**Background**

Egg-packing stations still stack full trays on pallets by hand, which is heavy work and breaks eggs. We build packing lines and sell complete cells to these stations. We need a palletizing industrial robot arm on its own stand, with its tool, to end each line. We expect to sell 100 a year.

**Goals**

- Move 150,000 eggs an hour from the line's conveyor to pallets a quarter turn away.
- Handle loaded plastic trays of 30 eggs. A tray is 298 mm square and stands on pockets 24 mm deep, which taper from 34 to 22 mm across. The pockets stand in straight rows 48 mm apart. Stacks hold up to six trays, weigh 12 kg and arrive in rows at 300 mm pitch.
- Set stacks down at any height from 0.15 to 1.5 m, out to 2.3 m from the machine's centre, on every side of it. Pallets measure 1,200 × 900 mm.
- With the same tool, pick up dividers and empty pallets of up to 20 kg by their ends, 1,200 mm apart, and thin sheets by their top face.
- Return to a taught place within ±0.5 mm.

**Constraints**

- Carry 165 kg at the tool mounting, the tool included.
- The tool mounting follows ISO 9409-1-125-6-M10, so that stations can fit other tools.
- Stand on a concrete floor within a 1.4 m circle.
- No single lift during installation may exceed 1.3 t, which is what the stations' forklifts can take.
- An existing cabinet supplies three-phase 200 V, 24 V and the controls. Air comes at 6 bar.
- The room is damp and dusty, and the tool and the arm's end are rinsed daily.
- Works cost is to stay below €60,000 without the cabinet.

---

**How many eggs at a time**

Only friction holds a stack along the direction in which it is picked up. I assume a coefficient of 0.2, so I carry at 0.2 g. A quarter turn with the trays 2.3 m out is a 3.6 m arc. At 2 m/s it takes 3.6/2 + 2/1.96 = 2.8 s, so out and back is about 6 s. Single stacks of 180 eggs would allow 4.3 s a lift, which is impossible. Pairs allow 8.6 s, which leaves too little for lifting and lowering. Four stacks, 720 eggs, allow 17 s. I lift the whole row.

Neighbouring stacks stand only 2 mm apart, so nothing can clamp their sides. I go underneath, with two 12.7 mm stainless rods per stack in the channels between the pockets. Each has about 2 mm on either side and 11 mm below it. That clearance is why the ±0.5 mm matters, and why every joint gets a cycloidal reducer.

A four-axis palletizer would be cheaper, but it keeps its tool level. I want to tip the stacks back against their carriers on the way round, and to turn a pair of suction cups down on to a sheet. That takes six axes.

**Holding 165 kg at arm's length**

The links are 1,150 mm, and 1,225 mm with a 250 mm rise, which acts as 1,250 mm. The shoulder stands 285 mm ahead of the swing axis. For the top layer, with 100 mm to spare, the wrist must be 2.35 m above the floor. With the shoulder at 650 mm the arm would reach only 2.0 m out at that height. A 630 mm pedestal lifts the shoulder to 1,280 mm, and the reach there becomes 2.4 m.

Stretched out at 76° of lean, the payload alone gives 165 × 9.81 × 2.37 = 3.8 kN·m at the shoulder. I estimate 4.9 kN·m more for the arm itself. A 28.4 N·m motor through 210:1 at 82 % gives 4.9 kN·m, so it can't hold the sum. A larger motor and reducer would cost more and run hot holding still. I use a spring balancer: two nested coils in a can behind the shoulder pull on a pin 150 mm from the axis. It gives almost nothing with the arm upright and 6.85 kN·m at 76°. The worst remainder, with the arm leaning back about 30° and the forearm reaching to the rear, is about 4.1 kN·m. The elbow needs about 3.2 kN·m and manages without a spring.

For the swing, payload and arm come to roughly 2,300 kg·m². At 0.2 g, 2.3 m out, that takes 2,300 × 1.96 / 2.3 = 2.0 kN·m, against 3.1 rated. The cost limit decides that axes 1 to 3 share one motor type and axes 4 to 6 another, although the swing could do with less.

**Three drives through one forearm**

Three 9 kg motors at the wrist would add 27 × 9.81 × 2.37 = 630 N·m at the shoulder and stand in the rinse water. They sit above the elbow instead. Spur gears, 36 to 54 teeth, turn three concentric shafts inside the forearm. The outer one drives the roll reducer, and mitre gears take the other two round to bend and twist. The rated torques are 930, 980 and 490 N·m.

The innermost shaft is 19 mm thick, spans 1,044 mm and turns at up to 2,280 rpm. Pinned at its ends it would whirl at about 2,130. A bronze bush in the tube round it cuts the longer span to about 790 mm and raises that past 3,700. Our lathe takes one metre, so the two inner shafts have pressed and pinned front ends.

**A full turn, and a stop**

Pallets on every side call for ±180°. A fixed stop would cost its own width of travel. Here the turret's dog pushes a block along a bar until it meets a polyurethane pad, about 2° past either end. The cables hang in a slack loop in the pedestal and rise through an 89 mm tube in the hollow first reducer. The harness then climbs the lower arm in clips and parts for four motors at the elbow. The tool's lines run on a tray along the forearm and hang in a loop to the valve block.

**What it is made of**

At 100 a year, sand casting suits the links: closed, cored shapes with bearing seats, and no costly dies. It asks for draft, core openings and 3 to 4 mm of stock on machined faces. Turret, elbow housing and fork have faces in several directions, so their moulds are built from printed sand segments. Base, turret, lower arm, wrist body and fork are ductile iron. The elbow housing and forearm are A356-T6, because their weight hangs far out, and 165 kg at the wrist's centre bends the forearm's tube to under 10 MPa.

The lower arm's foot is forked to let the balancer's rod in. Only its inner cheek carries the arm, so it runs into the arch with a 60 mm radius. The pedestal is 711 mm pipe between two flame-cut plates, and its top is faced after welding.

Gears are 16MnCr5, hobbed, hardened and ground in the bore. The tool is mostly laser-cut and bent 304 sheet, which stands rinsing unpainted. Motors, reducers, bearings, mitre gears, cylinders and rail guides are bought.

At each end of the tool a leg slides 100 mm inward and a foot drops 200 mm. Jaws on the feet clamp a pallet's ends, with fingers 50 mm under it.

**Putting it together**

The pedestal is anchored first and the arm is built up on it, with threads for eyebolts in base, turret, balancer and elbow. A jack screw in the balancer's cap holds the springs while the arm's pin goes in or comes out. The wrist body's mitre gears go in through the side that the bend reducer then closes. Reamed holes at each joint set its zero, and a pilot and dowel bring the tool back to where it was taught. A hatch opens the tool's back.

**Check against the brief**

- 150,000 eggs an hour: to be tested. Travel takes 6 of the 17 s.
- Tray stacks: to be tested, for the friction I assumed. A rod sees 59 N × 170 mm / 201 mm³ = 50 MPa.
- 2.3 m at 0.15 to 1.5 m, all round: met. The top layer allows 2.4 m, and the bottom one needs 68° of the 76° of lean.
- Dividers and pallets of 20 kg: to be tested. A finger sees 49 N × 66 mm / 189 mm³ = 17 MPa. The jaws have only 8 mm of stroke to spare.
- Thin sheets: to be tested.
- ±0.5 mm: to be tested.
- 165 kg: to be tested. On my mass estimates the rated torques hold it, if its centre lies within 0.57 m of the roll axis, 0.60 m of the bend axis and 0.30 m of the twist axis, and no more than 0.4 m farther out than the wrist. The shoulder then needs 4.1 + 0.65 of its 4.9 kN·m, so the masses must first be worked out more closely. The tool, at about 75 kg, and 48 kg of eggs leave 42 kg.
- Tool mounting: met, with six M10 threads on a 125 mm circle and an 80 mm pilot.
- 1.4 m circle: met, with a 1.2 m disc.
- 1.3 t lift: met. The whole arm is about 1.1 t by my estimate, and it goes on to the pedestal in parts.
- Rinsing, damp and dust: missed so far. The tool's guide rails and their carriages are bare steel, and the tool flange is only blackened, so they would rust: all must become stainless. There are lip seals at the joints, and drains where water would stand, both to be tested.
- €60,000: not costed. Quotes for the castings, reducers and motors are needed first.
- Cabinet and air: met in kind, with 200 V motors, 24 V brakes and valves, and cylinders for 6 bar. Whether the cabinet gives each large motor 33 A, and 84 A at peak, has to be asked.

Some weak spots stay open. The balancer pulls 260 mm to one side of the shoulder's face and twists the turret's upright. I estimate 170 MPa at its core hole, and 225 with the drives at their peaks, still to be tested. The iron's grade must be set and its fatigue there worked out before release. The shoulder's buffers stop the arm only at teaching speed, and a full-speed crash into the swing stop costs at least a bar and a block. It brings 2,300 × 1.92² / 2 = 4.2 kJ, or about 350 kN over the pad's whole 12 mm, so this stop needs more stroke, still to be designed. A loaded arm at full speed could break past the shoulder's buffers and come down on someone, so before release they must be replaced by stops that catch it at full speed with 165 kg. That need is missed. At 110° a second the payload alone brings 165 × 2.37² × 1.92² / 2 = 1.7 kJ. A buffer that gives way by 15 mm would have to push back with 114 kN on average, 262 mm from the axis, or 30 kN·m. Still to be worked out are what the arm's own mass and the motor add, the stroke that keeps the force within what the castings and the elbow's reducer bear, and where such stops fit without costing any lean. The model still has the buffers. The roll reducer is a compact unit made for this arm, so it has no second source; one must be found, or a stock agreed. With the tool's hose on, roll and twist keep to half a turn.

design.py (build123d, millimetres) builds the pieces and their assembly, and ends with product, the parts list, where each made piece names the folder of its shop programs. Its other words: bodies: what moves as one, the first standing still; joins: how the copies of a body hold; joints: a tree, each at 0 in the pose drawn; stops: copies that meet at the end of a range; loops: pins that close a linkage; couples: gears, screws, belts and cables; followers: pushed along until they touch; springs: their two ends; cables: drawn only; order: each copy with the way it comes from, and how far; show: about six seconds of the product at work; stands: false if it is held, hung or bolted down; mounted: what a wall, door or bench holds; pushed: stays until it is moved on; yearly: how many are made in a year; spec: the ratings, loads, sizes and flows of such a product; drives: what moves each axis; tools: tool points with their payload. Part 1 of 6:

FILE: design.py
"""Egg-tray palletizer: a six-axis 165 kg arm on a pedestal, with a stainless fork gripper."""

import math
from bisect import bisect
from functools import cache
from itertools import accumulate
from typing import NamedTuple

from build123d import *


X, Y, Z = Vector(1, 0, 0), Vector(0, 1, 0), Vector(0, 0, 1)

# ---------------------------------------------------------------- axes and pose
PEDESTAL_H = 630
SHOULDER_X, SHOULDER_Z = 285, 650
LOWER_ARM = 1150
ELBOW_RISE = 250
FOREARM = 1225
WRIST = 225
SWING, LEAN, ELBOW_DIP, TWIST = 6, 22.5, 6.5, 34
BEND_DOWN = 90 - LEAN - ELBOW_DIP  # the flange faces the floor

FLOOR = Rot(0, 0, 180)
BASE = FLOOR * Pos(0, 0, PEDESTAL_H)
TURRET = BASE * Rot(0, 0, SWING)
LOWER = TURRET * Pos(SHOULDER_X, 0, SHOULDER_Z) * Rot(0, LEAN, 0)
ELBOW = LOWER * Pos(0, 0, LOWER_ARM) * Rot(0, ELBOW_DIP, 0)
ROLL = ELBOW * Pos(FOREARM, 0, ELBOW_RISE)
BEND = ROLL * Rot(0, BEND_DOWN, 0)
TOOL = BEND * Pos(WRIST, 0, 0) * Rot(0, -90, 0) * Rot(0, 0, TWIST)

# ---------------------------------------------------------------- shop standards
PITCH = {3: 0.5, 4: 0.7, 5: 0.8, 6: 1, 8: 1.25, 10: 1.5, 12: 1.75, 16: 2, 20: 2.5}  # ISO 261 coarse
TAP_DRILL = {3: 2.5, 4: 3.3, 5: 4.2, 6: 5, 8: 6.8, 10: 8.5, 12: 10.2, 16: 14, 20: 17.5}
CLEARANCE = {3: 3.4, 4: 4.5, 5: 5.5, 6: 6.6, 8: 9, 10: 11, 12: 13.5, 16: 17.5, 20: 22}  # ISO 273 medium
COUNTERBORE = {6: 11, 8: 15, 10: 18, 12: 20, 16: 26, 20: 40}
CAP_HEAD = {3: (5.5, 2.5), 4: (7, 3), 5: (8.5, 4), 6: (10, 5), 8: (13, 6), 10: (16, 8), 12: (18, 10), 16: (24, 14), 20: (30, 17)}  # ISO 4762: head, key
STOCK = 4  # machining stock on castings
DRAFT = 1.5
LEAD_IN = 0.5
SPIGOT_PLAY, PILOT_PLAY = 0.04, 0.1  # off small spigots, and off large ones
SEAT_GRIP = 0.02  # N7, under an outer ring that is held from one side
JOURNAL_GRIP = 0.015  # m5, in an inner ring that is held from one side
SEAT_PLAY = 0.02  # off the shaft, under a keyed hub


# ---------------------------------------------------------------- features
def on(point, way):
    """The plane through a point that looks along way."""
    way = Vector(way)
    return Plane(point, x_dir=Y if abs(way.X) > 0.9 else X, z_dir=way)


def side_view(y):
    """The plane at y in which corners are given as (x, z); it looks along -Y."""
    return Plane((0, y, 0), x_dir=X, z_dir=-Y)


def circle_of(centre, way, d, angles):
    """Points on a circle of diameter d: a number of even steps from half a step, or the angles themselves."""
    if isinstance(angles, int):
        angles = [(k + 0.5) * 360 / angles for k in range(angles)]
    plane = on(centre, way)
    return [plane.from_local_coords((d / 2 * math.cos(math.radians(a)), d / 2 * math.sin(math.radians(a)), 0)) for a in angles]


def groups_of(count, step, first):
    """Angles of three groups of screws, which stand between a reducer's three crankshafts."""
    return [first + 120 * g + step * (k - (count - 1) / 2) for g in range(3) for k in range(count)]


def mirrored(corners):
    """A half outline, closed by its mirror image across the first axis."""
    return [*corners, *((u, -v, *r) for u, v, *r in reversed(corners) if v)]


def outline(corners, plane=Plane.XY):
    """A closed sketch through corners (u, v), or (u, v, radius) where it is rounded; a radius shrinks to what its two sides allow."""
    spots, count = [Vector(*c[:2]) for c in corners], len(corners)
    sides = [spots[(k + 1) % count] - spots[k] for k in range(count)]
    halves = [math.radians(sides[k - 1].get_angle(sides[k])) / 2 for k in range(count)]
    wish = [c[2] * math.tan(h) if len(c) > 2 else 0 for c, h in zip(corners, halves)]
    share = [min(1, sides[k].length / (wish[k] + wish[(k + 1) % count] or 1e-9)) for k in range(count)]
    setback = [wish[k] * min(share[k - 1], share[k]) for k in range(count)]
    with BuildSketch(plane) as sketch:
        with BuildLine():
            for k, (spot, side) in enumerate(zip(spots, sides)):
                way, onward = side.normalized(), (k + 1) % count
                if setback[k]:
                    before = sides[k - 1].normalized()
                    TangentArc(spot - before * setback[k], spot + way * setback[k], tangent=before)
                if side.length - setback[k] - setback[onward] > 1e-6:
                    Line(spot + way * setback[k], spots[onward] - way * setback[onward])
        make_face()
    return sketch.sketch


def oblong(u0, u1, v0, v1, radius=0):
    return [(u, v, radius) if radius else (u, v) for u, v in ((u0, v0), (u1, v0), (u1, v1), (u0, v1))]


def prism(corners, plane, height, taper=0, mode=Mode.ADD):
    """Extrudes an outline along its plane's normal, or against it if height is negative."""
    face = outline(corners, plane).face()
    way = plane.z_dir * math.copysign(1, height)
    face = face if face.normal_at().dot(way) > 0 else -face
    extrude(face, abs(height), dir=way, taper=taper, mode=mode)


def turn(profile, plane=Plane.XY, mode=Mode.ADD):
    """Revolves corners (radius, height) about the plane's normal."""
    revolve(outline(profile, Plane(plane.origin, x_dir=plane.x_dir, z_dir=-plane.y_dir)), Axis(plane.origin, plane.z_dir), mode=mode)


def ring(bore, d, z0, z1):
    return [(bore / 2, z0), (d / 2, z0), (d / 2, z1), (bore / 2, z1)]


def boss(point, way, d, height, edge=0, taper=3):
    """A drafted round boss that rises from a point."""
    top = (d / 2, height, edge) if edge else (d / 2, height)
    turn([(0, 0), (d / 2 + height * math.tan(math.radians(taper)), 0), top, (0, height)], on(point, way))


def bent(path, sheet, plane, length):
    """A strip of sheet whose one face follows path and whose metal lies to its left; the bends' inner radius is the sheet's thickness."""
    spots = [Vector(*p) for p in path]
    ways = [(b - a).normalized() for a, b in zip(spots, spots[1:])]
    near, far = [], []
    for spot, a, b in zip(spots, [ways[0], *ways], [*ways, ways[-1]]):
        left, turning = Z.cross(a + b) * sheet / (1 + a.dot(b)), a.cross(b).Z
        radii = [(), ()] if abs(turning) < 1e-6 else [(2 * sheet,), (sheet,)][::1 if turning > 0 else -1]
        near.append((spot.X, spot.Y, *radii[0]))
        far.append((spot.X + left.X, spot.Y + left.Y, *radii[1]))
    prism([*near, *reversed(far)], plane, length)


def window(corners, plane, depth):
    prism(corners, plane, depth, mode=Mode.SUBTRACT)


class Holes(NamedTuple):
    """Drilled holes whose mouths lie at points and open toward way; fit: reamed; sink: a counterbore (d, how far it reaches out)."""

    points: list
    way: Vector
    d: float
    depth: float
    pitch: float = 0
    through: bool = False
    fit: bool = False
    sink: tuple = None

    @property
    def drill(self):
        return (TAP_DRILL[self.d] if self.pitch == PITCH.get(self.d) else round(self.d - self.pitch, 1)) if self.pitch else self.d

    @property
    def drilled(self):
        return self.depth + (0 if self.through else 3 * self.pitch)

    def within(self, place):
        back = place.inverse()
        return self._replace(points=[(back * Pos(p)).position for p in self.points], way=(back * Pos(self.way)).position - back.position)

    def other_hand(self):
        return self._replace(points=[Vector(-p.X, p.Y, p.Z) for p in self.points], way=Vector(-self.way.X, self.way.Y, self.way.Z))

    def from_behind(self):
        return self._replace(points=[p - self.way * self.depth for p in self.points], way=-self.way)

    def threads(self):
        return [{"male": False, "d": self.d, "pitch": self.pitch, "from": p, "to": p - self.way * self.depth} for p in self.points]

    def cut(self):
        with BuildPart(mode=Mode.PRIVATE) as hole:
            steps = [(self.sink[0] / 2, self.sink[1]), (self.sink[0] / 2, 0), (self.d / 2, 0)] if self.sink else [(self.d / 2, 1)]
            steps.append((self.d / 2, -self.depth))
            if self.drilled > self.depth:
                steps += [(self.drill / 2, -self.depth), (self.drill / 2, -self.drilled)]
            turn([(0, steps[0][1]), *steps, (0, steps[-1][1])])
        add([on(p, self.way).location * hole.part.solid() for p in self.points], mode=Mode.SUBTRACT)


class Screws(NamedTuple):
    """A set of screws: their heads bear at seats and look toward way, and they clamp grip."""

    d: int
    length: int
    seats: list
    way: Vector
    grip: float

    def clear(self, sink=0, beyond=1):
        return Holes(self.seats, self.way, CLEARANCE[self.d], self.grip + beyond, through=True, sink=sink and (COUNTERBORE[self.d], sink))

    def tapped(self, through=0):
        mouths = [p - self.way * self.grip for p in self.seats]
        return Holes(mouths, self.way, self.d, through or math.ceil(self.length - self.grip + 2 * PITCH[self.d]), PITCH[self.d], bool(through))

    def below(self, depth):
        """The clearance holes of a further piece in the stack, which begins so far under the heads."""
        return Holes([p - self.way * depth for p in self.seats], self.way, CLEARANCE[self.d], self.grip - depth, through=True)

    def places(self, *frames):
        return [frame * on(p, self.way).location for frame in frames for p in self.seats]

    def washers(self, frame, thick):
        return [place * Pos(0, 0, -thick) for place in self.places(frame)]

    def nuts(self, *frames):
        return [frame * on(p - self.way * self.grip, -self.way).location for frame in frames for p in self.seats]


class Dowel(NamedTuple):
    """An ISO 2338 pin, twice as long as thick, that clocks two pieces. It is pressed into the one whose face looks along way."""

    at: Vector
    way: Vector
    d: int

    @property
    def seat(self):
        return Holes([self.at], self.way, self.d, self.d + 2, fit=True)

    @property
    def mate(self):
        return self.seat._replace(way=-self.way)

    @property
    def place(self):
        return on(self.at - self.way * self.d, self.way).location


def zero_hole(point, way, d=6, depth=7, through=False):
    """A reamed hole for mastering. At an axis's zero one pin passes through both of its holes (axes 1 to 3), or a gauge's two pins drop into them (axes 4 to 6)."""
    return Holes([Vector(point)], way, d, depth, through=through, fit=True)


class Facing(NamedTuple):
    """A machined face at a point: round (size is its diameter) or oblong (size is a pair); hole is what is open in its middle."""

    at: Vector
    way: Vector
    size: object
    hole: float = 0
    stock: float = STOCK

    def cut(self):
        if isinstance(self.size, tuple):
            w, h = (v / 2 for v in self.size)
            prism(oblong(-w, w, -h, h, 25 if self.hole else 0), on(self.at, self.way), self.stock + 1, mode=Mode.SUBTRACT)
        else:
            turn(ring(0, self.size, 0, self.stock + 1), on(self.at, self.way), Mode.SUBTRACT)


class Spigot(NamedTuple):
    """A machined boss with a lead-in: its end lies at a point, and its shoulder is cleared out to the diameter around."""

    at: Vector
    way: Vector
    d: float
    length: float
    around: float

    def cut(self):
        r, far = self.d / 2, self.around / 2
        turn([(0, 0), (r - LEAD_IN, 0), (r, -LEAD_IN), (r, -self.length), (far, -self.length), (far, STOCK + 1), (0, STOCK + 1)], on(self.at, self.way), Mode.SUBTRACT)


class Bore(NamedTuple):
    """A stepped bore with a lead-in: steps of (diameter, depth from the mouth); cored is the hole that the casting has."""

    at: Vector
    way: Vector
    steps: list
    cored: float = 0

    def cut(self):
        r = self.steps[0][0] / 2
        corners, top = [(0, 1), (r + LEAD_IN + 1, 1)], -LEAD_IN
        for d, depth in self.steps:
            corners += [(d / 2, top), (d / 2, -depth)]
            top = -depth
        turn([*corners, (0, top)], on(self.at, self.way), Mode.SUBTRACT)


class Groove(NamedTuple):
    """A circlip or O-ring groove of diameter d in a shaft or bore of diameter land; it runs from a point along way."""

    at: Vector
    way: Vector
    land: float
    d: float
    width: float

    def cut(self):
        near = self.land + math.copysign(1, self.land - self.d)
        turn(ring(min(near, self.d), max(near, self.d), 0, self.width), on(self.at, self.way), Mode.SUBTRACT)


def machine(*features):
    for feature in features:
        feature.cut()


class Turned(NamedTuple):
    """A turned piece along Z: its outer and inner steps (diameter, from, to), every outside corner chamfered."""

    outside: list
    inside: list = []
    edge: float = LEAD_IN

    def contour(self, inner=False):
        steps, out, corners = (self.inside, -1, []) if inner else (self.outside, 1, [])
        for k, (d, z0, z1) in enumerate(steps):
            for z, way, other in ((z0, 1, k - 1), (z1, -1, k + 1)):
                rise = out * (d - steps[other][0]) / 2 if 0 <= other < len(steps) else 9
                c = min(self.edge, rise / 2) if rise > 0.3 else 0
                corners += [(d / 2 - out * c, z), (d / 2, z + way * c)][::way] if c and d else [(d / 2, z)]
        return corners

    def build(self):
        ends = [(0, self.outside[0][1]), (0, self.outside[-1][2])]
        turn([*self.contour(), *reversed(self.contour(True) if self.inside else ends)])


# ---------------------------------------------------------------- lofted bodies
def section(x, y0, y1, z0, z1, n, mid, slope, side):
    """The outline across X at x: y0 to y1 wide at height mid, z0 to z1 high. n: 2 an ellipse, 3 full, 6 nearly square; (above, below) if they differ. Both halves lean in from mid by slope, the draft."""
    y, half, edges = (y0 + y1) / 2, (y1 - y0) / 2, []
    for high, power in zip((z1 - mid, z0 - mid), n if isinstance(n, tuple) else (n, n)):
        if abs(high) < 1e-6:
            edges.append(Edge.make_line((x, y1, mid), (x, y0, mid)))
            continue
        lean = min(slope * abs(high), 0.6 * half)
        turns = [k * math.pi / 400 for k in range(401)]
        rise = [abs(math.sin(t)) ** (2 / power) if 0 < k < 400 else 0 for k, t in enumerate(turns)]
        fine = [Vector(x, y + (half - lean * r) * math.copysign(abs(math.cos(t)) ** (2 / power), math.cos(t)), mid + high * r) for t, r in zip(turns, rise)]
        run = [0, *accumulate((b - a).length for a, b in zip(fine, fine[1:]))]
        spots = [(bisect(run, s := run[-1] * k / 12) - 1, s) for k in range(1, 12)]
        points = [fine[0], *(fine[i] + (fine[i + 1] - fine[i]) * ((s - run[i]) / (run[i + 1] - run[i])) for i, s in spots), fine[-1]]
        ways = [Vector(0, -lean, way * high).normalized() * (run[-1] / 12) for way in (1, -1)]
        edges.append(Edge.make_spline(points, ways, parameters=list(range(13)), scale=False))
    return Wire([edges[side < 0], Edge.make_line((x, y0, mid), (x, y1, mid))] if side else edges)


def rounded(s, depth, how):
    """Rows that close the end s over depth: a "dome", a barrel about "y" or "z" (which narrows at its tip, for draft), or "flat" with an edge of that radius."""
    x, y0, y1, z0, z1, n, mid = s
    y, out = (y0 + y1) / 2, []
    for f in (0.12, 0.2, 0.3, 0.4, 0.5, 0.6, 0.7, 0.8, 0.87, 0.93, 0.97, 0.99, 1):
        fy, fz = {"dome": (f, f), "y": (1, f), "z": (f, 1 - (1 - f) ** 4 * 1.3), "flat": (1, 1)}[how]
        edge = abs(depth) * (1 - f) * (how == "flat")
        out.append((x + depth * (1 - math.sqrt(1 - f * f)), y + (y0 - y) * fy + edge, y + (y1 - y) * fy - edge, mid + (z0 - mid) * fz + edge, mid + (z1 - mid) * fz - edge, n, mid))
    return out


def even(rows):
    """Rows at even steps, on curves that pass through the given ones and never overshoot them: a loft through uneven sections bulges."""
    flat = [(*r[:5], *(r[5] if isinstance(r[5], tuple) else (r[5], r[5])), r[6]) for r in rows]
    steps = [math.hypot(b[0] - a[0], max(abs(v - u) for u, v in zip(a[1:5], b[1:5]))) for a, b in zip(flat, flat[1:])]
    rates = [[(v - u) / h for u, v in zip(a, b)] for a, b, h in zip(flat, flat[1:], steps)]
    slopes = [rates[0], *([2 * p * q / (p + q) if p * q > 0 else 0 for p, q in zip(a, b)] for a, b in zip(rates, rates[1:])), rates[-1]]
    out, count = [], min(max(round(sum(steps) / 15), 20), 40)
    for i in range(count):
        s, k = i * sum(steps) / (count - 1), 0
        while k < len(steps) - 1 and s > steps[k]:
            s, k = s - steps[k], k + 1
        t, h = s / steps[k], steps[k]
        r = [(1 + 2 * t) * (1 - t) ** 2 * a + t * (1 - t) ** 2 * h * p + t * t * (3 - 2 * t) * b + t * t * (t - 1) * h * q for a, b, p, q in zip(flat[k], flat[k + 1], slopes[k], slopes[k + 1])]
        out.append((*r[:5], (r[5], r[6]), r[7]))
    return out


def laid(rows, wall, start, end, past):
    rows = [(*r[:5], r[5] if len(r) > 5 else 2.5, r[6] if len(r) > 6 else (r[3] + r[4]) / 2) for r in rows]
    if wall:
        slope = lambda k, i: (rows[min(k + 1, len(rows) - 1)][i] - rows[max(k - 1, 0)][i]) / (rows[min(k + 1, len(rows) - 1)][0] - rows[max(k - 1, 0)][0])
        rows = [(r[0], *(r[i] + wall * math.hypot(1, slope(k, i)) * (1 if i % 2 else -1) for i in range(1, 5)), *r[5:]) for k, r in enumerate(rows)]
    for way, how in ((1, start), (-1, end)):
        first, rest = (rows[0], rows[1:]) if way > 0 else (rows[-1], rows[-2::-1])
        first = (first[0] + way * (wall if how else -past * bool(wall)), *first[1:])
        rows = ((rounded(first, way * max(how[0] - wall, 1), how[1]) if how else [first]) + rest)[::way]
    return even(rows)


def body(rows, wall=0.0, start=None, end=None, side=0, past=1.0, draft=1.5, at=Plane.XY):
    """A smooth solid along X through rows (x, y0, y1, z0, z1, n, mid); n and mid may be left off; mid = z0 (a flat bottom) is for solid bodies with square or dome ends only.
    start, end: (depth, "dome", "y", "z" or "flat") closes that end inside the first or last x, round or with an edge radius, and the next row lies further in than depth; None cuts it square and leaves it open.
    With wall: the room inside, which runs past an open end. side: 1 or -1 gives only what lies above or below mid; a room then reaches 1 past it, so that a half shell is the one less the other. at: where X, Y and Z lie."""
    rows = [(*r[:6], r[6] - side * bool(wall)) for r in laid(rows, wall, start, end, past)]
    near = [(rows[max(k - 1, 0)], rows[min(k + 1, len(rows) - 1)]) for k in range(len(rows))]
    steep = [min(math.hypot(1, max(abs(b[1] - a[1]), abs(b[2] - a[2])) / (b[0] - a[0])), 4) for a, b in near]
    return Solid.make_loft([at * section(*r, math.tan(math.radians(draft)) * s, side) for r, s in zip(rows, steep)])


# ---------------------------------------------------------------- servo motors (bought)
class Servo(NamedTuple):
    """An AC servo with brake and absolute encoder. Its flange lies on z = 0, the shaft points to -z, the sockets to +x."""

    flange: int
    thick: int
    pilot: float
    pilot_h: float
    circle: int
    screw: int
    frame: int  # where the frame ends, then the brake, then the encoder
    brake: int
    length: int
    encoder: int
    shaft: int
    shaft_l: int
    key: tuple  # width, height above the shaft, length

    def screws(self, point, way, length):
        return Screws(self.screw, length, circle_of(Vector(point) + way * self.thick, way, self.circle, 4), way, self.thick)

    @property
    def power_socket(self):
        return Vector(self.flange / 2 + 22, 0, self.frame - 25)

    @property
    def encoder_socket(self):
        return Vector(self.encoder / 2 + 22, 0, (self.brake + self.length) / 2)


MAIN_SERVO = Servo(180, 18, 114.3, 3.2, 200, 12, 150, 196, 240, 104, 35, 79, (10, 3, 56))
WRIST_SERVO = Servo(130, 12, 110, 6, 145, 8, 112, 146, 184, 84, 22, 58, (6, 2.5, 40))


def servo_key(m):
    return Key(m.shaft, m.key[0], m.key[1], m.key[2], 0)


def servo_frame(m):
    half, corner = m.flange / 2 - 2, m.circle / 2 - CAP_HEAD[m.screw][0] / 2 - 3
    flat = math.floor(corner * math.sqrt(2) - half)
    with BuildPart() as frame:
        prism(oblong(-m.flange / 2, m.flange / 2, -m.flange / 2, m.flange / 2, m.flange // 10), Plane.XY, m.thick)
        prism(mirrored([(half, flat), (flat, half), (-flat, half), (-half, flat)]), Plane.XY, m.frame)
        with BuildSketch(Plane.XY.offset(m.thick + 12)) as flutes:
            with PolarLocations(half, 3, 90, 270):
                with GridLocations(1, flat / 2.5, 1, 5):
                    Rectangle(6, 4)
        extrude(flutes.sketch, m.frame - m.thick - 24, mode=Mode.SUBTRACT)
        turn(ring(0, m.pilot - SPIGOT_PLAY, -m.pilot_h, 0))
        turn(ring(0, 32, -24, 0), on(m.power_socket, X))  # keyed plug for power and brake
        turn(ring(0, 2 * corner - 20, m.thick + 4, m.frame - 10), mode=Mode.SUBTRACT)
        turn(ring(0, m.shaft + 5.1, -m.pilot_h, m.frame), mode=Mode.SUBTRACT)
        machine(m.screws((0, 0, 0), Z, 0).clear())
    return frame.part


def servo_stator(m):
    with BuildPart() as stator:
        turn(ring(0.5 * m.flange + 1, m.circle - CAP_HEAD[m.screw][0] - 26, m.thick + 12, m.frame - 18))
    return stator.part


def servo_rotor(m):
    w, high, long = m.key
    with BuildPart() as rotor:
        Turned([(m.shaft - SEAT_PLAY, -m.shaft_l, -m.pilot_h - 2), (m.shaft + 5, -m.pilot_h - 2, m.thick + 14), (0.5 * m.flange, m.thick + 14, m.frame - 20),
                (m.shaft + 5, m.frame - 20, m.frame + 6), (0.6 * m.flange, m.frame + 6, m.frame + 12), (m.shaft, m.frame + 12, m.brake + 8),
                (0.6 * m.encoder, m.brake + 8, m.brake + 11)]).build()  # shaft, magnets, brake disc, code disc
        with BuildSketch(on((0, 0, 4 + long / 2 - m.shaft_l), X)) as key:
            SlotOverall(long, w - SEAT_PLAY, rotation=90)
        extrude(key.sketch, m.shaft / 2 + high)
        machine(shaft_end_thread(m))
    return rotor.part


def shaft_end_thread(m):
    return Holes([Vector(0, 0, -m.shaft_l)], -Z, m.screw, 24, PITCH[m.screw])


def servo_brake(m):
    r = 0.44 * m.flange
    with BuildPart() as brake:
        turn([(r - 8, m.frame), (r, m.frame), (r, m.brake, 6), (m.shaft / 2 + 1, m.brake), (m.shaft / 2 + 1, m.frame + 12.3), (r - 8, m.frame + 12.3)])
    return brake.part


def servo_encoder(m):
    r = m.encoder / 2
    with BuildPart() as encoder:
        turn([(r - 4, m.brake), (r, m.brake), (r - 2, m.length, 8), (0, m.length), (0, m.brake + 14), (r - 4, m.brake + 14)])
        turn(ring(0, 24, -25, 0), on(m.encoder_socket, X))  # keyed plug for the encoder
    return encoder.part


def make_main_motor_frame():
    return servo_frame(MAIN_SERVO)


def make_main_motor_stator():
    return servo_stator(MAIN_SERVO)


def make_main_motor_rotor():
    return servo_rotor(MAIN_SERVO)


def make_main_motor_brake():
    return servo_brake(MAIN_SERVO)


def make_main_motor_encoder():
    return servo_encoder(MAIN_SERVO)


def make_wrist_motor_frame():
    return servo_frame(WRIST_SERVO)


def make_wrist_motor_stator():
    return servo_stator(WRIST_SERVO)


def make_wrist_motor_rotor():
    return servo_rotor(WRIST_SERVO)


def make_wrist_motor_brake():
    return servo_brake(WRIST_SERVO)


def make_wrist_motor_encoder():
    return servo_encoder(WRIST_SERVO)


# ---------------------------------------------------------------- cycloidal reducers (bought)
class Reducer(NamedTuple):
    """A two-stage cycloidal reducer. Its case bears on z = 0, and its carrier's output face lies at z = out. It has a second seal where no housing shuts its back."""

    pilot: int
    spigot: int
    flange: int
    thick: int
    body: int
    length: int
    carrier: int
    back: int
    out: int
    ratio: float
    back_seal: bool = False

    @property
    def race(self):
        """Side of the square section that each of the two main bearings takes."""
        return min(self.pilot - self.carrier, self.body - self.carrier) / 2 - 3

    @property
    def bearings(self):
        return [self.back + 2 + self.race * self.back_seal, self.length - 2 * self.race - 2]

    @property
    def seals(self):
        """Their lips look toward the grease."""
        return [on(Z * (self.length - 1), -Z).location, *[Pos(0, 0, self.back + 1)] * self.back_seal]


SWING_REDUCER = Reducer(380, 8, 440, 24, 392, 92, 360, -6, 100, 35.6, True)  # size 320, hollow
SHOULDER_REDUCER = Reducer(365, 20, 440, 30, 380, 116, 335, -18, 122, 210)  # size 550
ELBOW_REDUCER = Reducer(284, 18, 325, 25, 284, 100, 250, -16, 105, 210)  # size 500
ROLL_REDUCER = Reducer(166, 30, 200, 14, 164, 33, 136, -28, 60, 91)  # a compact hollow unit that fills the forearm's drum
BEND_REDUCER = Reducer(150, 6, 190, 14, 158, 61, 126, -2, 66, 101)  # size 100
TWIST_REDUCER = Reducer(134, 16, 160, 14, 134, 37, 114, -10, 42, 57)  # size 50; the tool flange's rim runs 2 clear of its case


def reducer_case(r, holes):
    seat, pins = r.carrier + 2 * r.race, (r.bearings[0] + r.race, r.bearings[1])
    with BuildPart() as case:
        Turned([(r.pilot - PILOT_PLAY, -r.spigot, 0), (r.flange, 0, r.thick), (r.body, r.thick, r.length)],
               [(seat, -r.spigot, pins[0]), (r.carrier + r.race + 1, *pins), (seat, pins[1], r.length)], 1).build()
        machine(holes)
    return case.part


def reducer_carrier(r, inside, holes, head=0):
    steps = [(r.carrier - PILOT_PLAY, r.back, r.length + 2), (head, r.length + 2, r.out)] if head else [(r.carrier - PILOT_PLAY, r.back, r.out)]
    with BuildPart() as carrier:
        Turned(steps, inside).build()
        machine(*holes)
    return carrier.part


def keyed_input(outside, inside, key, z0, z1):
    """A reducer's input gear, with a keyed socket from z0 to z1."""
    with BuildPart() as gear:
        Turned(outside, inside).build()
        key.broach(z0, z1)
    return gear.part


@cache
def make_reducer_bearing(r):
    with BuildPart() as bearing:
        Turned([(r.carrier + 2 * r.race, 0, r.race)], [(r.carrier - PILOT_PLAY + SEAT_PLAY, 0, r.race)]).build()
    return bearing.part


def make_reducer_seal(r):
    return lip_seal(r.carrier - PILOT_PLAY, r.carrier + 2 * r.race, r.race)


# ---------------------------------------------------------------- standard parts (bought)
@cache
def make_cap_screw(d, length):
    head, key = CAP_HEAD[d]
    with BuildPart() as screw:
        turn([(0, -length), (d / 2 - 0.6, -length), (d / 2, 0.6 - length), (d / 2, 0), (head / 2, 0), (head / 2, 0.9 * d), (head / 2 - 0.1 * d, d), (0, d)])
        with BuildSketch(Plane.XY.offset(d)):
            RegularPolygon(key / 2, 6, major_radius=False)
        extrude(amount=-0.55 * d, mode=Mode.SUBTRACT)
    return screw.part


@cache
def make_button_screw(d, length):
    head, high, key = {5: (9.5, 2.75, 3), 6: (10.5, 3.3, 4), 8: (14, 4.4, 5)}[d]  # ISO 7380
    with BuildPart() as screw:
        turn([(0, -length), (d / 2 - 0.6, -length), (d / 2, 0.6 - length), (d / 2, 0), (head / 2, 0), (head / 2, 0.15 * high), (0.4 * head, 0.65 * high), (0.25 * head, high), (0, high)])
        with BuildSketch(Plane.XY.offset(high)):
            RegularPolygon(key / 2, 6, major_radius=False)
        extrude(amount=-0.6 * high, mode=Mode.SUBTRACT)
    return screw.part


@cache
def make_nut(d, across, high):
    with BuildPart() as nut:
        with BuildSketch():
            RegularPolygon(across / 2, 6, major_radius=False)
            Circle(d / 2, mode=Mode.SUBTRACT)
        extrude(amount=high)
    return nut.part


@cache
def make_lock_nut(d, across, high, collar):
    with BuildPart() as nut:
        add(make_nut(d, across, high))
        turn([(d / 2, high), (0.47 * across, high), (0.4 * across, collar), (d / 2, collar)])  # ISO 7040: the nylon insert
    return nut.part


@cache
def make_washer(bore, d, thick):
    with BuildPart() as washer:
        turn(ring(bore, d, 0, thick))
    return washer.part


@cache
def make_bush(bore, d, length):
    with BuildPart() as bush:
        Turned([(d, 0, length)], [(bore, 0, length)], 0.4).build()
    return bush.part


@cache
def make_dowel(d, length):
    with BuildPart() as dowel:
        Turned([(d, 0, length)]).build()
    return dowel.part


SCREW_PLUGS = {10: (8, 14, 3, 5), 20: (14, 25, 4, 10)}  # DIN 908: thread length, head, its height, key


@cache
def make_screw_plug(d):
    length, head, high, key = SCREW_PLUGS[d]
    with BuildPart() as plug:
        Turned([(d, -length, 0), (head, 0, high)]).build()
        with BuildSketch(Plane.XY.offset(high)):
            RegularPolygon(key / 2, 6, major_radius=False)
        extrude(amount=-key, mode=Mode.SUBTRACT)
    return plug.part


def grease_port(points, way, wall, sink=0):
    return Holes([Vector(p) for p in points], way, 10, wall, 1, through=True, sink=sink and (COUNTERBORE[10], sink))


BEARINGS = {"6001": (12, 28, 8), "6003": (17, 35, 10), "6803": (17, 26, 5), "6005": (25, 47, 12), "6007": (35, 62, 14), "6911": (55, 80, 13), "6912": (60, 85, 13), "6012": (60, 95, 18),
            "6830": (150, 190, 20)}
RING_SHARES = (0.32, 0.2)  # of the section, at a ring's land and at the floor of its groove


@cache
def make_inner_ring(number):
    bore, d, width = BEARINGS[number]
    land, groove = (bore + part * (d - bore) for part in RING_SHARES)
    with BuildPart() as inner:
        Turned([(land, 0, width)], [(bore, 0, width)], 0.3).build()
        turn(ring(groove, d, width / 3, 2 * width / 3), mode=Mode.SUBTRACT)
    return inner.part


@cache
def make_outer_ring(number):
    """The outer ring, with its balls and shields."""
    bore, d, width = BEARINGS[number]
    race, balls = (bore + part * (d - bore) + 0.05 for part in RING_SHARES)
    shield = d - RING_SHARES[0] * (d - bore)
    with BuildPart() as outer:
        Turned([(d, 0, width)], [(shield, 0, 0.4), (race, 0.4, width - 0.4), (shield, width - 0.4, width)], 0.3).build()
        turn(ring(balls, shield, width / 3 + 0.05, 2 * width / 3 - 0.05))
    return outer.part


def lip_seal(bore, d, width):
    r, wall = bore / 2, width / 5
    with BuildPart() as seal:
        turn([(r + wall, 0), (d / 2, 0), (d / 2, width), (d / 2 - wall, width), (d / 2 - wall, wall), (r + 2 * wall, wall), (r + wall, 0.85 * width), (r, 0.7 * width)])
    return seal.part


@cache
def make_lip_seal(bore, d, width):
    return lip_seal(bore, d, width)


@cache
def make_o_ring(bore, cord):
    with BuildPart() as o_ring:
        Torus((bore + cord) / 2, cord / 2)
    return o_ring.part


SHAFT_CLIPS = {12: (11.5, 1, 2.5), 14: (13.4, 1, 2.5), 17: (16.2, 1, 2.3), 20: (19, 1.2, 3), 32: (30.3, 1.5, 3.6), 35: (33, 1.5, 4), 55: (52, 2, 5), 60: (57, 2, 5.8)}  # DIN 471: groove, thickness, rim
BORE_CLIPS = {35: (37, 1.5, 3.4), 47: (49.5, 1.75, 4.4), 62: (65, 2, 5), 80: (83.5, 2.5, 6)}  # DIN 472
CLIP_GROOVE = {1: 1.3, 1.2: 1.3, 1.5: 1.85, 1.75: 1.85, 2: 2.15, 2.5: 3}  # the shop's grooving blades


def shaft_groove(d, point, way=Z):
    return Groove(Vector(point), way, d, SHAFT_CLIPS[d][0], CLIP_GROOVE[SHAFT_CLIPS[d][1]])


def bore_groove(d, point, way=Z):
    return Groove(Vector(point), way, d, BORE_CLIPS[d][0], CLIP_GROOVE[BORE_CLIPS[d][1]])


def circlip(inner, outer, thick):
    gap = 0.18 * inner
    with BuildPart() as clip:
        with BuildSketch():
            Circle(outer / 2)
            Circle(inner / 2, mode=Mode.SUBTRACT)
            Rectangle(gap, outer, align=(Align.CENTER, Align.MAX), mode=Mode.SUBTRACT)
            with PolarLocations((inner + outer) / 4, 2, 252, 72):
                Circle((outer - inner) / 10, mode=Mode.SUBTRACT)  # for the pliers
        extrude(amount=thick)
    return clip.part


@cache
def make_shaft_clip(d):
    groove, thick, rim = SHAFT_CLIPS[d]
    return circlip(groove, groove + 2 * rim, thick)


@cache
def make_bore_clip(d):
    groove, thick, rim = BORE_CLIPS[d]
    return circlip(groove - 2 * rim, groove, thick)


class Key(NamedTuple):
    """A DIN 6885 key on the +X side of a shaft along Z: form A has round ends, B square ones."""

    shaft: int
    width: int
    high: int
    length: int
    sunk: float
    z: float = 0
    form: str = "A"

    @property
    def slot(self):
        return self.length + self.width * (self.form == "B")

    @property
    def floor(self):
        return self.shaft / 2 - self.sunk

    @property
    def roof(self):
        return self.floor + self.high + 0.3

    @property
    def place(self):
        return on((self.floor, 0, self.z), X).location

    def cut(self):
        with BuildSketch(Plane(self.place)) as slot:
            SlotOverall(self.slot, self.width, rotation=90)
        extrude(slot.sketch, self.high, mode=Mode.SUBTRACT)

    def broach(self, z0, z1):
        prism(oblong(0, self.roof, -self.width / 2, self.width / 2), Plane.XY.offset(z0), z1 - z0, mode=Mode.SUBTRACT)


@cache
def make_key(size):
    with BuildPart() as key:
        with BuildSketch():
            (SlotOverall if size.form == "A" else Rectangle)(size.length, size.width, rotation=90)
        extrude(amount=size.high)
    return key.part


# ---------------------------------------------------------------- gear teeth
PRESSURE_ANGLE = math.radians(20)
BACKLASH = 0.12


def half_tooth(radius, module, teeth):
    """Half the angle that an involute tooth takes at a radius."""
    slope = math.acos(min(1, module * teeth / 2 * math.cos(PRESSURE_ANGLE) / radius))
    return (math.pi * module / 2 - BACKLASH) / (module * teeth) + math.tan(PRESSURE_ANGLE) - PRESSURE_ANGLE - math.tan(slope) + slope


def toothed(flank, teeth, plane):
    """A wheel's outline from three points (radius, half angle) of a flank, root first; a tooth lies on +X."""
    edges, step = [], 2 * math.pi / teeth
    for k in range(teeth):
        rise, fall, onward = ([Vector(r * math.cos(c + s * a), r * math.sin(c + s * a)) for r, a in flank[::-s]] for c, s in ((k * step, -1), (k * step, 1), ((k + 1) * step, -1)))
        edges += [Edge.make_three_point_arc(*rise), Edge.make_line(rise[-1], fall[0]), Edge.make_three_point_arc(*fall), Edge.make_line(fall[-1], onward[0])]
    return plane * Face(Wire(edges))


class Spur(NamedTuple):
    module: float
    teeth: int
    z0: float
    z1: float

    @property
    def tip(self):
        return self.module * (self.teeth + 2)

    def cut(self):
        pitch = self.module * self.teeth / 2
        flank = [(r, half_tooth(r, self.module, self.teeth)) for r in (pitch - 1.25 * self.module, pitch, pitch + self.module + 0.05)]
        plane = Plane.XY.offset(self.z0)
        gaps = Face(plane * Wire.make_circle(self.tip / 2 + 1), [toothed(flank, self.teeth, plane).outer_wire()])
        extrude(gaps, self.z1 - self.z0, dir=Z, mode=Mode.SUBTRACT)


def mitre_gear(module, teeth, face, toe, hub, back, key):
    """A straight mitre gear whose apex is the origin; its hub runs from toe to back along Z."""
    root2 = math.sqrt(2)
    cone = module * teeth / 2 * root2

    def spot(along, above):
        return (along + above) / root2, (along - above) / root2

    flank = [(math.tan(math.pi / 4 + math.atan(h / cone)), half_tooth(cone + h, module, teeth * root2) * root2 - 0.002) for h in (-1.25 * module, 0, module)]
    inner, heel = spot(cone - face, -1.5 * module), spot(cone, -1.5 * module)
    with BuildPart() as gear:
        loft([toothed([(r * z, a) for r, a in flank], teeth, Plane.XY.offset(z)) for z in (0.3 * cone, 0.9 * cone)], ruled=True)
        turn([(0, toe), (inner[0] - 1, toe), inner, spot(cone - face, 2 * module), spot(cone, 2 * module), heel, (0, heel[1])], mode=Mode.INTERSECT)
        turn(ring(0, hub, heel[1], back))
        turn(ring(0, key.shaft, 0, back), mode=Mode.SUBTRACT)
        key.broach(0, back)
    return gear.part


# ---------------------------------------------------------------- pedestal
PLATE_T = 31.75
DISC_D, DISC_HOLE = 1200, 600
TUBE_D, TUBE_WALL = 711.2, 12.7  # 28 inch spiral-welded pipe
SEAM_LEAD, SEAM_START, SEAM_W, SEAM_H = 1350, 40, 24, 0.1  # the pipe's seam is dressed nearly flush
SEAT_T = 30  # what is left of the top plate where it is faced, after welding, for the robot's feet
TUBE_H = PEDESTAL_H - PLATE_T - SEAT_T
TOP_OUTLINE, TOP_HOLE = oblong(-380, 420, -400, 400, 50), 420
ANCHORS = Screws(20, PLATE_T, circle_of((0, 0, PLATE_T), Z, 1110, 12), Z, PLATE_T)  # they go on 100 into the concrete

FOOT_T, FOOT_WASHER = 35, (21, 37, 3)  # ISO 7089
FOOT_SCREWS = Screws(20, 60, [Vector(i * a, j * b, FOOT_T) for a, b in ((320, 260), (260, 320)) for i in (1, -1) for j in (1, -1)], Z, FOOT_T)
FOOT_HOLES = FOOT_SCREWS.below(FOOT_WASHER[2])._replace(depth=FOOT_T - 2, sink=(COUNTERBORE[20], 4))
FOOT_DOWELS = Holes([Vector(x, y, 0) for x, y in ((335, 335), (-325, -325))], -Z, 16, FOOT_T + 1, through=True, fit=True)
TOP_HOLES = [FOOT_SCREWS.tapped(SEAT_T), FOOT_DOWELS._replace(way=Z, depth=SEAT_T)]
TOP_SEATS = [Facing(Vector(20, j * 300, 0), Z, (804, 210), stock=PLATE_T - SEAT_T) for j in (1, -1)]


def make_floor_disc():
    with BuildPart() as disc:
        turn(ring(DISC_HOLE, DISC_D, 0, PLATE_T))
        machine(ANCHORS.clear())
    return disc.part


def make_pedestal_tube():
    with BuildPart() as tube:
        turn(ring(TUBE_D - 2 * TUBE_WALL, TUBE_D, 0, TUBE_H))
        with BuildSketch(mode=Mode.PRIVATE) as seam:
            with PolarLocations(TUBE_D / 2, 1, SEAM_START):
                Rectangle(TUBE_WALL, SEAM_W)
            Circle(TUBE_D / 2 + SEAM_H, mode=Mode.INTERSECT)
        add(Solid.extrude_linear_with_rotation(seam.face(), (0, 0, 0), Z * TUBE_H, 360 * TUBE_H / SEAM_LEAD))
    return tube.part


def top_blank():
    with BuildPart() as blank:
        prism(TOP_OUTLINE, Plane.XY.offset(-SEAT_T), PLATE_T)
        turn(ring(0, TOP_HOLE, -SEAT_T, PLATE_T), mode=Mode.SUBTRACT)
    return blank.part


def make_top_plate():
    with BuildPart() as plate:
        add(top_blank())
        machine(*TOP_SEATS, *TOP_HOLES)
    return plate.part


def make_anchor_bolt():
    with BuildPart() as bolt:
        Turned([(ANCHORS.d, -ANCHORS.length, 0)]).build()
        with BuildSketch():
            RegularPolygon(15, 6, major_radius=False)
        extrude(amount=12.5)
    return bolt.part


# ---------------------------------------------------------------- base
FOOT_OUTLINE = mirrored([(395, 378, 35), (235, 378, 60), (140, 335, 60), (-105, 335, 60), (-200, 378, 60), (-368, 378, 35)])
FOOT_RELIEF = 8  # it stands on four corner pads
FOOT_PADS = [oblong(x0, x1, *sorted((j * 200, j * 368)), 28) for x0, x1 in ((215, 385), (-358, -205)) for j in (1, -1)]
DRUM_D, DRUM_TOP_D, DRUM_TOP, DRUM_H, DRUM_WALL = 490, 468, 266, 165, 18  # the reducer lies sunk in the drum, on a ledge at DRUM_H
BOX_FRONT, BOX_BACK, BOX_HALF, BOX_H, BOX_WALL = -340, -470, 130, 288, 12
DUCT_H = 160
DRUM_SHOULDER, SCALLOP_D, SCALLOP_CIRCLE, SCALLOPS = (172, 198), 30, 502, 16  # the drum steps in between these heights, over a ring of scallops
CHEEKS_H, TROUGH_HALF = 262, 100  # the duct's sides rise as two cheeks, which carry the stop of axis 1
STOP_AT, STOP_BAR_D, STOP_BORE, STOP_CLIP = Vector(-312, 0, 233), 31.75, 32, 122
BOX_OPENING = oblong(-100, 100, 62, 260, 20)  # (y, z)
BOX_MIDDLE = Vector(BOX_BACK, 0, 161)
PLATE_SHEET = 4.76
SWING_CASE_SCREWS = Screws(12, 45, circle_of((0, 0, DRUM_H + SWING_REDUCER.thick), Z, 415, 16), Z, SWING_REDUCER.thick)
CONNECTOR_SCREWS = Screws(6, 16, [BOX_MIDDLE + Vector(-PLATE_SHEET, y, z) for y in (-112, 0, 112) for z in (-111, 0, 111) if y or z], -X, PLATE_SHEET)
SWITCH_AT, SWITCH_FACE = Vector(-432, 0, BOX_H), Vector(64, 0, 16)
SWITCH_GAP, DOG_ANGLE = 4, 6  # the sensor sees the turret's dog from 6 degrees before either end of the range until the stop holds it
SWITCH_SCREWS = Screws(5, 35, [SWITCH_AT + Vector(-12, y, 26) for y in (-25, 25)], Z, 26)
SENSOR_HOLE = Holes([SWITCH_AT + X * 6], Z, 8, BOX_WALL + 1, through=True)
G_QUARTER = (13.16, 1.337)  # ISO 228 G1/4
AIR_INLET = Holes([Vector(-415, BOX_HALF + 3, 220)], Y, G_QUARTER[0], BOX_WALL + 10, G_QUARTER[1], through=True)
BASE_EYES = Holes([Vector(0, j * 298, FOOT_T) for j in (1, -1)], Z, 20, FOOT_T - FOOT_RELIEF, PITCH[20], through=True)  # for DIN 580 eyebolts; the sling's third leg goes to the turret's lug
ZERO_PIN, SWING_ZERO = 8, -250
SPARE_HOLES = Holes([Vector(i * a, j * b, FOOT_T) for a, b in ((342, 298), (298, 342)) for i in (1, -1) for j in (1, -1)], Z, 12, FOOT_T, through=True)  # for pinning it to other floors
STOP_HOLES = [Holes([STOP_AT + way * STOP_CLIP], way, STOP_BORE, STOP_CLIP - TROUGH_HALF, through=True) for way in (Y, -Y)]
TROUGH_DRAIN = Holes([Vector(STOP_AT.X, -STOP_CLIP, DUCT_H + 5.5)], -Y, 10, STOP_CLIP - TROUGH_HALF + 1, through=True)
WELL_DRAIN = Holes([Vector(0, -DRUM_D / 2, DRUM_H + 5.5)], -Y, 10, (DRUM_D - SWING_REDUCER.flange) / 2, through=True)  # from the well round the reducer
BASE_JIG = [AIR_INLET, BASE_EYES, SPARE_HOLES, *STOP_HOLES, TROUGH_DRAIN, WELL_DRAIN]
FOOT_CUTS = [Facing(Vector((p[0][0] + p[1][0]) / 2, (p[0][1] + p[2][1]) / 2, 0), -Z, (p[1][0] - p[0][0] + 4, 172)) for p in FOOT_PADS]
BASE_CUTS = [Facing(Vector(0, 0, DRUM_H), Z, SWING_REDUCER.flange + 4, SWING_REDUCER.pilot - 2 * STOCK),
             Bore(Vector(0, 0, DRUM_H), Z, [(SWING_REDUCER.pilot, 12)], SWING_REDUCER.pilot - 2 * STOCK),
             Facing(BOX_MIDDLE, -X, (2 * BOX_HALF + 10, BOX_H - 20)),
             SWING_CASE_SCREWS.tapped(), CONNECTOR_SCREWS.tapped(), SWITCH_SCREWS.tapped(BOX_WALL + 1), SENSOR_HOLE, zero_hole((SWING_ZERO, 0, DRUM_TOP - 6), Z, ZERO_PIN, 16)]


def base_body():
    """The base as the pattern shapes it, with its stock."""
    parting = Plane.XY.offset(FOOT_T)
    with BuildPart() as duct:
        prism(oblong(BOX_FRONT - 30, -170, 4 - BOX_HALF, BOX_HALF - 4), parting, CHEEKS_H - FOOT_T, DRAFT)
        prism(oblong(BOX_BACK, 0, -TROUGH_HALF, TROUGH_HALF), Plane.XY.offset(DUCT_H), BOX_H - DUCT_H, -DRAFT, Mode.SUBTRACT)
    with BuildPart() as base:
        prism(FOOT_OUTLINE, parting, FOOT_RELIEF - FOOT_T, DRAFT)
        for pad in FOOT_PADS:
            prism(pad, Plane.XY.offset(FOOT_RELIEF), -FOOT_RELIEF - STOCK, DRAFT)
        turn([(0, FOOT_T), (DRUM_D / 2 + 14, FOOT_T), (DRUM_D / 2 + 13, FOOT_T + 1), (DRUM_D / 2, FOOT_T + 4, 10),
              (DRUM_D / 2 - 3, DRUM_SHOULDER[0]), (DRUM_TOP_D / 2 + 1.5, DRUM_SHOULDER[1]), (DRUM_TOP_D / 2, DRUM_TOP, 4), (0, DRUM_TOP)])
        for p in circle_of(Z * (DRUM_SHOULDER[0] - 8), Z, SCALLOP_CIRCLE, SCALLOPS):
            turn([(0, 0), (SCALLOP_D / 2 - 1, 0), (SCALLOP_D / 2, 40), (0, 40)], on(p, Z), Mode.SUBTRACT)
        add(duct.part)
        loft([outline(oblong(BOX_BACK - STOCK, BOX_FRONT - e, e - BOX_HALF - 4, BOX_HALF + 4 - e, 10), Plane.XY.offset(z)).face() for z, e in ((FOOT_T, 0), (BOX_H, 5))], ruled=True)
        prism(oblong(SWING_ZERO - 16, -200, -16, 16, 12), Plane.XY.offset(DUCT_H), DRUM_TOP - 6 - DUCT_H, DRAFT)  # post for the zero pin
        inlet = AIR_INLET.points[0]
        boss(inlet - Y * 8, Y, 26, 8)
    return base.part


def base_room():
    """The base's core: the drum, the duct and the connector box."""
    inner, pilot, skirt, half = DRUM_D / 2 - DRUM_WALL, SWING_REDUCER.pilot / 2 - STOCK, SWING_REDUCER.flange / 2 + 4, BOX_HALF - BOX_WALL - 6
    with BuildPart() as room:
        turn([(0, -40), (inner + 2, -40), (inner - 7, DRUM_H - 48, 12), (pilot, DRUM_H - 36), (pilot, DRUM_H + STOCK), (skirt, DRUM_H + STOCK), (skirt + 1, DRUM_TOP + 30), (0, DRUM_TOP + 30)])
        floor, roof = FOOT_T + BOX_WALL, DUCT_H - BOX_WALL - 22
        prism([(-150, floor), (-150, roof), (BOX_FRONT - BOX_WALL - 4, DUCT_H - BOX_WALL, 14), (BOX_FRONT - BOX_WALL - 6, BOX_H - BOX_WALL, 10),
               (BOX_BACK + 18, BOX_H - BOX_WALL, 10), (BOX_BACK + 18, floor, 10)], side_view(half), 2 * half)
        prism(BOX_OPENING, on((BOX_BACK + 30, 0, 0), X), -90)
    return room.part


def make_base():
    with BuildPart() as base:
        add(base_body())
        add(base_room(), mode=Mode.SUBTRACT)
        machine(*FOOT_CUTS, FOOT_DOWELS, FOOT_HOLES, *BASE_CUTS, *BASE_JIG)
    return base.part


class Plug(NamedTuple):
    """A heavy-duty connector of the B series, at a spot of the connector plate; its sizes are (across, along)."""

    spot: Vector
    cutout: tuple
    flange: tuple
    holes: tuple
    screw: int
    gland: int

    @property
    def at(self):
        return PLATE_AT + self.spot

    @property
    def screws(self):
        return Screws(self.screw, 10, [self.at + Vector(-PLUG_T, i * self.holes[0] / 2, j * self.holes[1] / 2) for i in (1, -1) for j in (1, -1)], -X, PLUG_T)

    @property
    def mouth(self):
        """Where the cable leaves the hood, downward."""
        return Vector(0, self.cutout[1] / 2 + 27, 66)


PLATE_AT, PLUG_T, PLUG_DEEP = BOX_MIDDLE - X * PLATE_SHEET, 5, 18
POWER_PLUG = Plug(Vector(0, 56, 10), (82, 120), (90, 165), (70, 148), 6, 46)  # size 48B
SIGNAL_PLUG = Plug(Vector(0, -21, 25), (35, 86), (43, 113), (32, 103), 4, 34)  # size 16B
PLUGS = [POWER_PLUG, SIGNAL_PLUG]
BOARD_SIZE, BOARD_T, BOARD_HOLES, STANDOFF = (56, 110), 1.6, [(x, y) for x in (-23, 23) for y in (-50, 50)], 10
BOARD_AT = on(BOX_MIDDLE + Vector(STANDOFF, -70, 0), X).location
BOARD_CELLS, BOARD_PLUG = (-17, 1), Vector(16, 0, BOARD_T + 7)
STANDOFF_SCREWS = Screws(3, 8, [(BOARD_AT * Pos(x, y, -STANDOFF - PLATE_SHEET)).position for x, y in BOARD_HOLES], -X, PLATE_SHEET)
BOARD_SCREWS = Screws(3, 5, [(BOARD_AT * Pos(x, y, BOARD_T)).position for x, y in BOARD_HOLES], X, BOARD_T)
LUG_SHEET, LUG_BARREL = 1, Vector(0, 20, 3.5)
EARTH_SCREW = Screws(6, 14, [PLATE_AT + Vector(0, -10, -84)], -X, PLATE_SHEET + LUG_SHEET)
EARTH_LUG_AT = on(EARTH_SCREW.seats[0] + X * PLATE_SHEET, X).location * Rot(0, 0, -75)
PLATE_TAPS = [plug.screws.tapped(PLATE_SHEET) for plug in PLUGS]
INLET_BACK, INLET_MOUTH = -30, Vector(0, 30, 18)


def make_connector_plate():
    with BuildPart() as plate:
        prism(oblong(-124, 124, -123, 123, 10), on(PLATE_AT, X), PLATE_SHEET)
        for plug in PLUGS:
            w, h = (v / 2 for v in plug.cutout)
            window(oblong(-w, w, -h, h, 3), on(plug.at, X), PLATE_SHEET)
        machine(CONNECTOR_SCREWS.clear(), STANDOFF_SCREWS.clear(), EARTH_SCREW.clear(), *PLATE_TAPS)
    return plate.part

def heavy_plug(size):
    """A bulkhead housing with its hood latched on."""
    (w, h), (u, v) = (n / 2 for n in size.flange), (n / 2 for n in size.cutout)
    with BuildPart() as plug:
        prism(oblong(-w, w, -h, h, 4), Plane.XY, PLUG_T)
        prism(oblong(1 - u, u - 1, 1 - v, v - 1, 3), Plane.XY, -PLUG_DEEP)
        prism(oblong(1 - w, w - 1, -v - 4, v + 4, 6), Plane.XY, 30)
        prism([(-v - 4, 30), (v + 4, 30), (v + 4, 94, 4), (33 - v, 94, 14), (-v - 4, 56, 8)], on((1 - w, 0, 0), X), 2 * w - 2)
        turn(ring(0, size.gland, -24, 0), on(size.mouth, Y))
        for side in (1, -1):
            prism(oblong(5 - v, v - 5, 18, 40, 8), on((side * (w - 1), 0, 0), X), side * 3)  # latches
        machine(size.screws.clear(beyond=0).within(on(size.at, -X).location))
    return plug.part


def make_power_plug():
    return heavy_plug(POWER_PLUG)


def make_harness_plug():
    return heavy_plug(SIGNAL_PLUG)


def make_air_inlet():
    """A swivel elbow with a shut-off knob; the tube comes from below."""
    with BuildPart() as inlet:
        Turned([(11, INLET_BACK, -14), (G_QUARTER[0], -14, 0), (18, 0, 30), (8, 30, 34), (24, 34, 42)]).build()
        with BuildSketch():
            RegularPolygon(9.5, 6, major_radius=False)
        extrude(amount=7)
        turn(ring(0, 16, -INLET_MOUTH.Y, 0), on(INLET_MOUTH, Y))
        turn(ring(0, 8, INLET_BACK, INLET_MOUTH.Z + 5), mode=Mode.SUBTRACT)
        turn(ring(0, 7, -INLET_MOUTH.Y, 0), on(INLET_MOUTH, Y), Mode.SUBTRACT)
    return inlet.part


def make_earth_lug():
    with BuildPart() as lug:
        prism(oblong(-6, 6, -6, 12, 5.5), Plane.XY, LUG_SHEET)
        prism(oblong(-2.5, 2.5, 8, LUG_BARREL.Y - 1), Plane.XY, LUG_SHEET)
        turn(ring(0, 6.4, -10, 0), on(LUG_BARREL, Y))
        machine(Holes([Z * LUG_SHEET], Z, 6.4, LUG_SHEET, through=True))
    return lug.part


def make_standoff():
    return make_nut(3, 5.5, STANDOFF)


def make_battery_board():
    w, h = (v / 2 for v in BOARD_SIZE)
    with BuildPart() as board:
        prism(oblong(-w, w, -h, h), Plane.XY, BOARD_T)
        with Locations(*BOARD_HOLES):
            Cylinder(1.6, 4 * BOARD_T, mode=Mode.SUBTRACT)
        with Locations(*((x + i * 6, i * 23.25) for x in BOARD_CELLS for i in (1, -1))):
            Cylinder(1.32, 4 * BOARD_T, mode=Mode.SUBTRACT)  # for the cell holders
    return board.part


def make_limit_switch():
    with BuildPart() as switch:
        prism(oblong(-22, 18, -34, 34, 4), Plane.XY, 26)
        turn(ring(0, 18, -47, 0), on(SWITCH_FACE, X))
        machine(SWITCH_SCREWS.clear().within(Pos(SWITCH_AT)))
    return switch.part


# ---------------------------------------------------------------- stop of axis 1
# The turret's dog pushes a block along a bar until it meets a pad, 2 degrees past either end of the full turn.
STOP_PLACE = on(STOP_AT, Y).location
STOP_T, STOP_HUB, STOP_NOSE, STOP_TOP = 50.8, 60, 24, 306
STOP_PAD, STOP_PAD_SEAT = (56, 12), TROUGH_HALF + 1
STOP_TRAVEL = STOP_PAD_SEAT - STOP_PAD[1] - STOP_HUB / 2
STOP_BLOCK_BORE = Bore(STOP_AT + Y * STOP_HUB / 2, Y, [(STOP_BORE, STOP_HUB + 0.5)])
STOP_BAR_BLANK = Turned([(STOP_BAR_D, -STOP_CLIP - 6, STOP_CLIP + 6)], edge=1)
STOP_GROOVES = [shaft_groove(STOP_BORE, way * STOP_CLIP, way) for way in (Z, -Z)]


def stop_blank():
    """Its foot runs just over the duct's roof, and so keeps it upright."""
    half = [(STOP_TOP, STOP_NOSE / 2, 3), (CHEEKS_H + 14, STOP_NOSE / 2, 10), (CHEEKS_H - 4, STOP_HUB / 2, 5), (DUCT_H + 1.5, STOP_HUB / 2, 5)]
    with BuildPart() as blank:
        prism(mirrored(half), Plane((STOP_AT.X + STOP_T / 2, 0, 0), x_dir=Z, z_dir=-X), STOP_T)
    return blank.part


def make_stop_block():
    with BuildPart() as block:
        add(stop_blank())
        machine(STOP_BLOCK_BORE)
    return block.part


def make_stop_bar():
    with BuildPart() as bar:
        STOP_BAR_BLANK.build()
        machine(*STOP_GROOVES)
    return bar.part


# ---------------------------------------------------------------- axis 1: reducer, centre gear and pinion
SWING_AT = Pos(0, 0, DRUM_H)
CARRIER_BOTTOM, CARRIER_TOP = DRUM_H + SWING_REDUCER.back, DRUM_H + SWING_REDUCER.out
CENTRE_TEETH = Spur(2.5, 108, CARRIER_TOP + 8, CARRIER_TOP + 36)
SWING_TEETH = Spur(2.5, 20, CENTRE_TEETH.z0 - 1, CENTRE_TEETH.z1 + 1)
SWING_MOTOR = Vector(0, CENTRE_TEETH.module * (CENTRE_TEETH.teeth + SWING_TEETH.teeth) / 2, 430)
SLEEVE_D, SLEEVE_BORE = 150, 108
GUIDE_D, GUIDE_BORE, GUIDE_FLANGE, GUIDE_TOP = 100, 88, 8, 338  # the harness passes through it
SWING_CARRIER_SCREWS = Screws(16, 130, circle_of((0, 0, CARRIER_BOTTOM), Z, 325, groups_of(4, 18, 30)), -Z, CARRIER_TOP - CARRIER_BOTTOM)
SWING_DOWEL = Dowel(*circle_of(Z * CARRIER_TOP, Z, 325, [30]), -Z, 10)
CENTRE_GEAR_SCREWS = Screws(8, 35, circle_of((0, 0, CENTRE_TEETH.z1 - 9), Z, 129, 6), Z, CENTRE_TEETH.z1 - 9 - CENTRE_TEETH.z0)
GUIDE_SCREWS = Screws(6, 16, circle_of((0, 0, CARRIER_BOTTOM - GUIDE_FLANGE), Z, 116, 4), -Z, GUIDE_FLANGE)
GUIDE_GROOVES = [Groove(Vector(0, 0, z), Z, GUIDE_D, 95, 4) for z in (CARRIER_BOTTOM + 6, 319)]
CENTRE_BOTTOM = CENTRE_TEETH.z0 - 4
CENTRE_BEARING = CENTRE_BOTTOM - DRUM_H - BEARINGS["6830"][2]
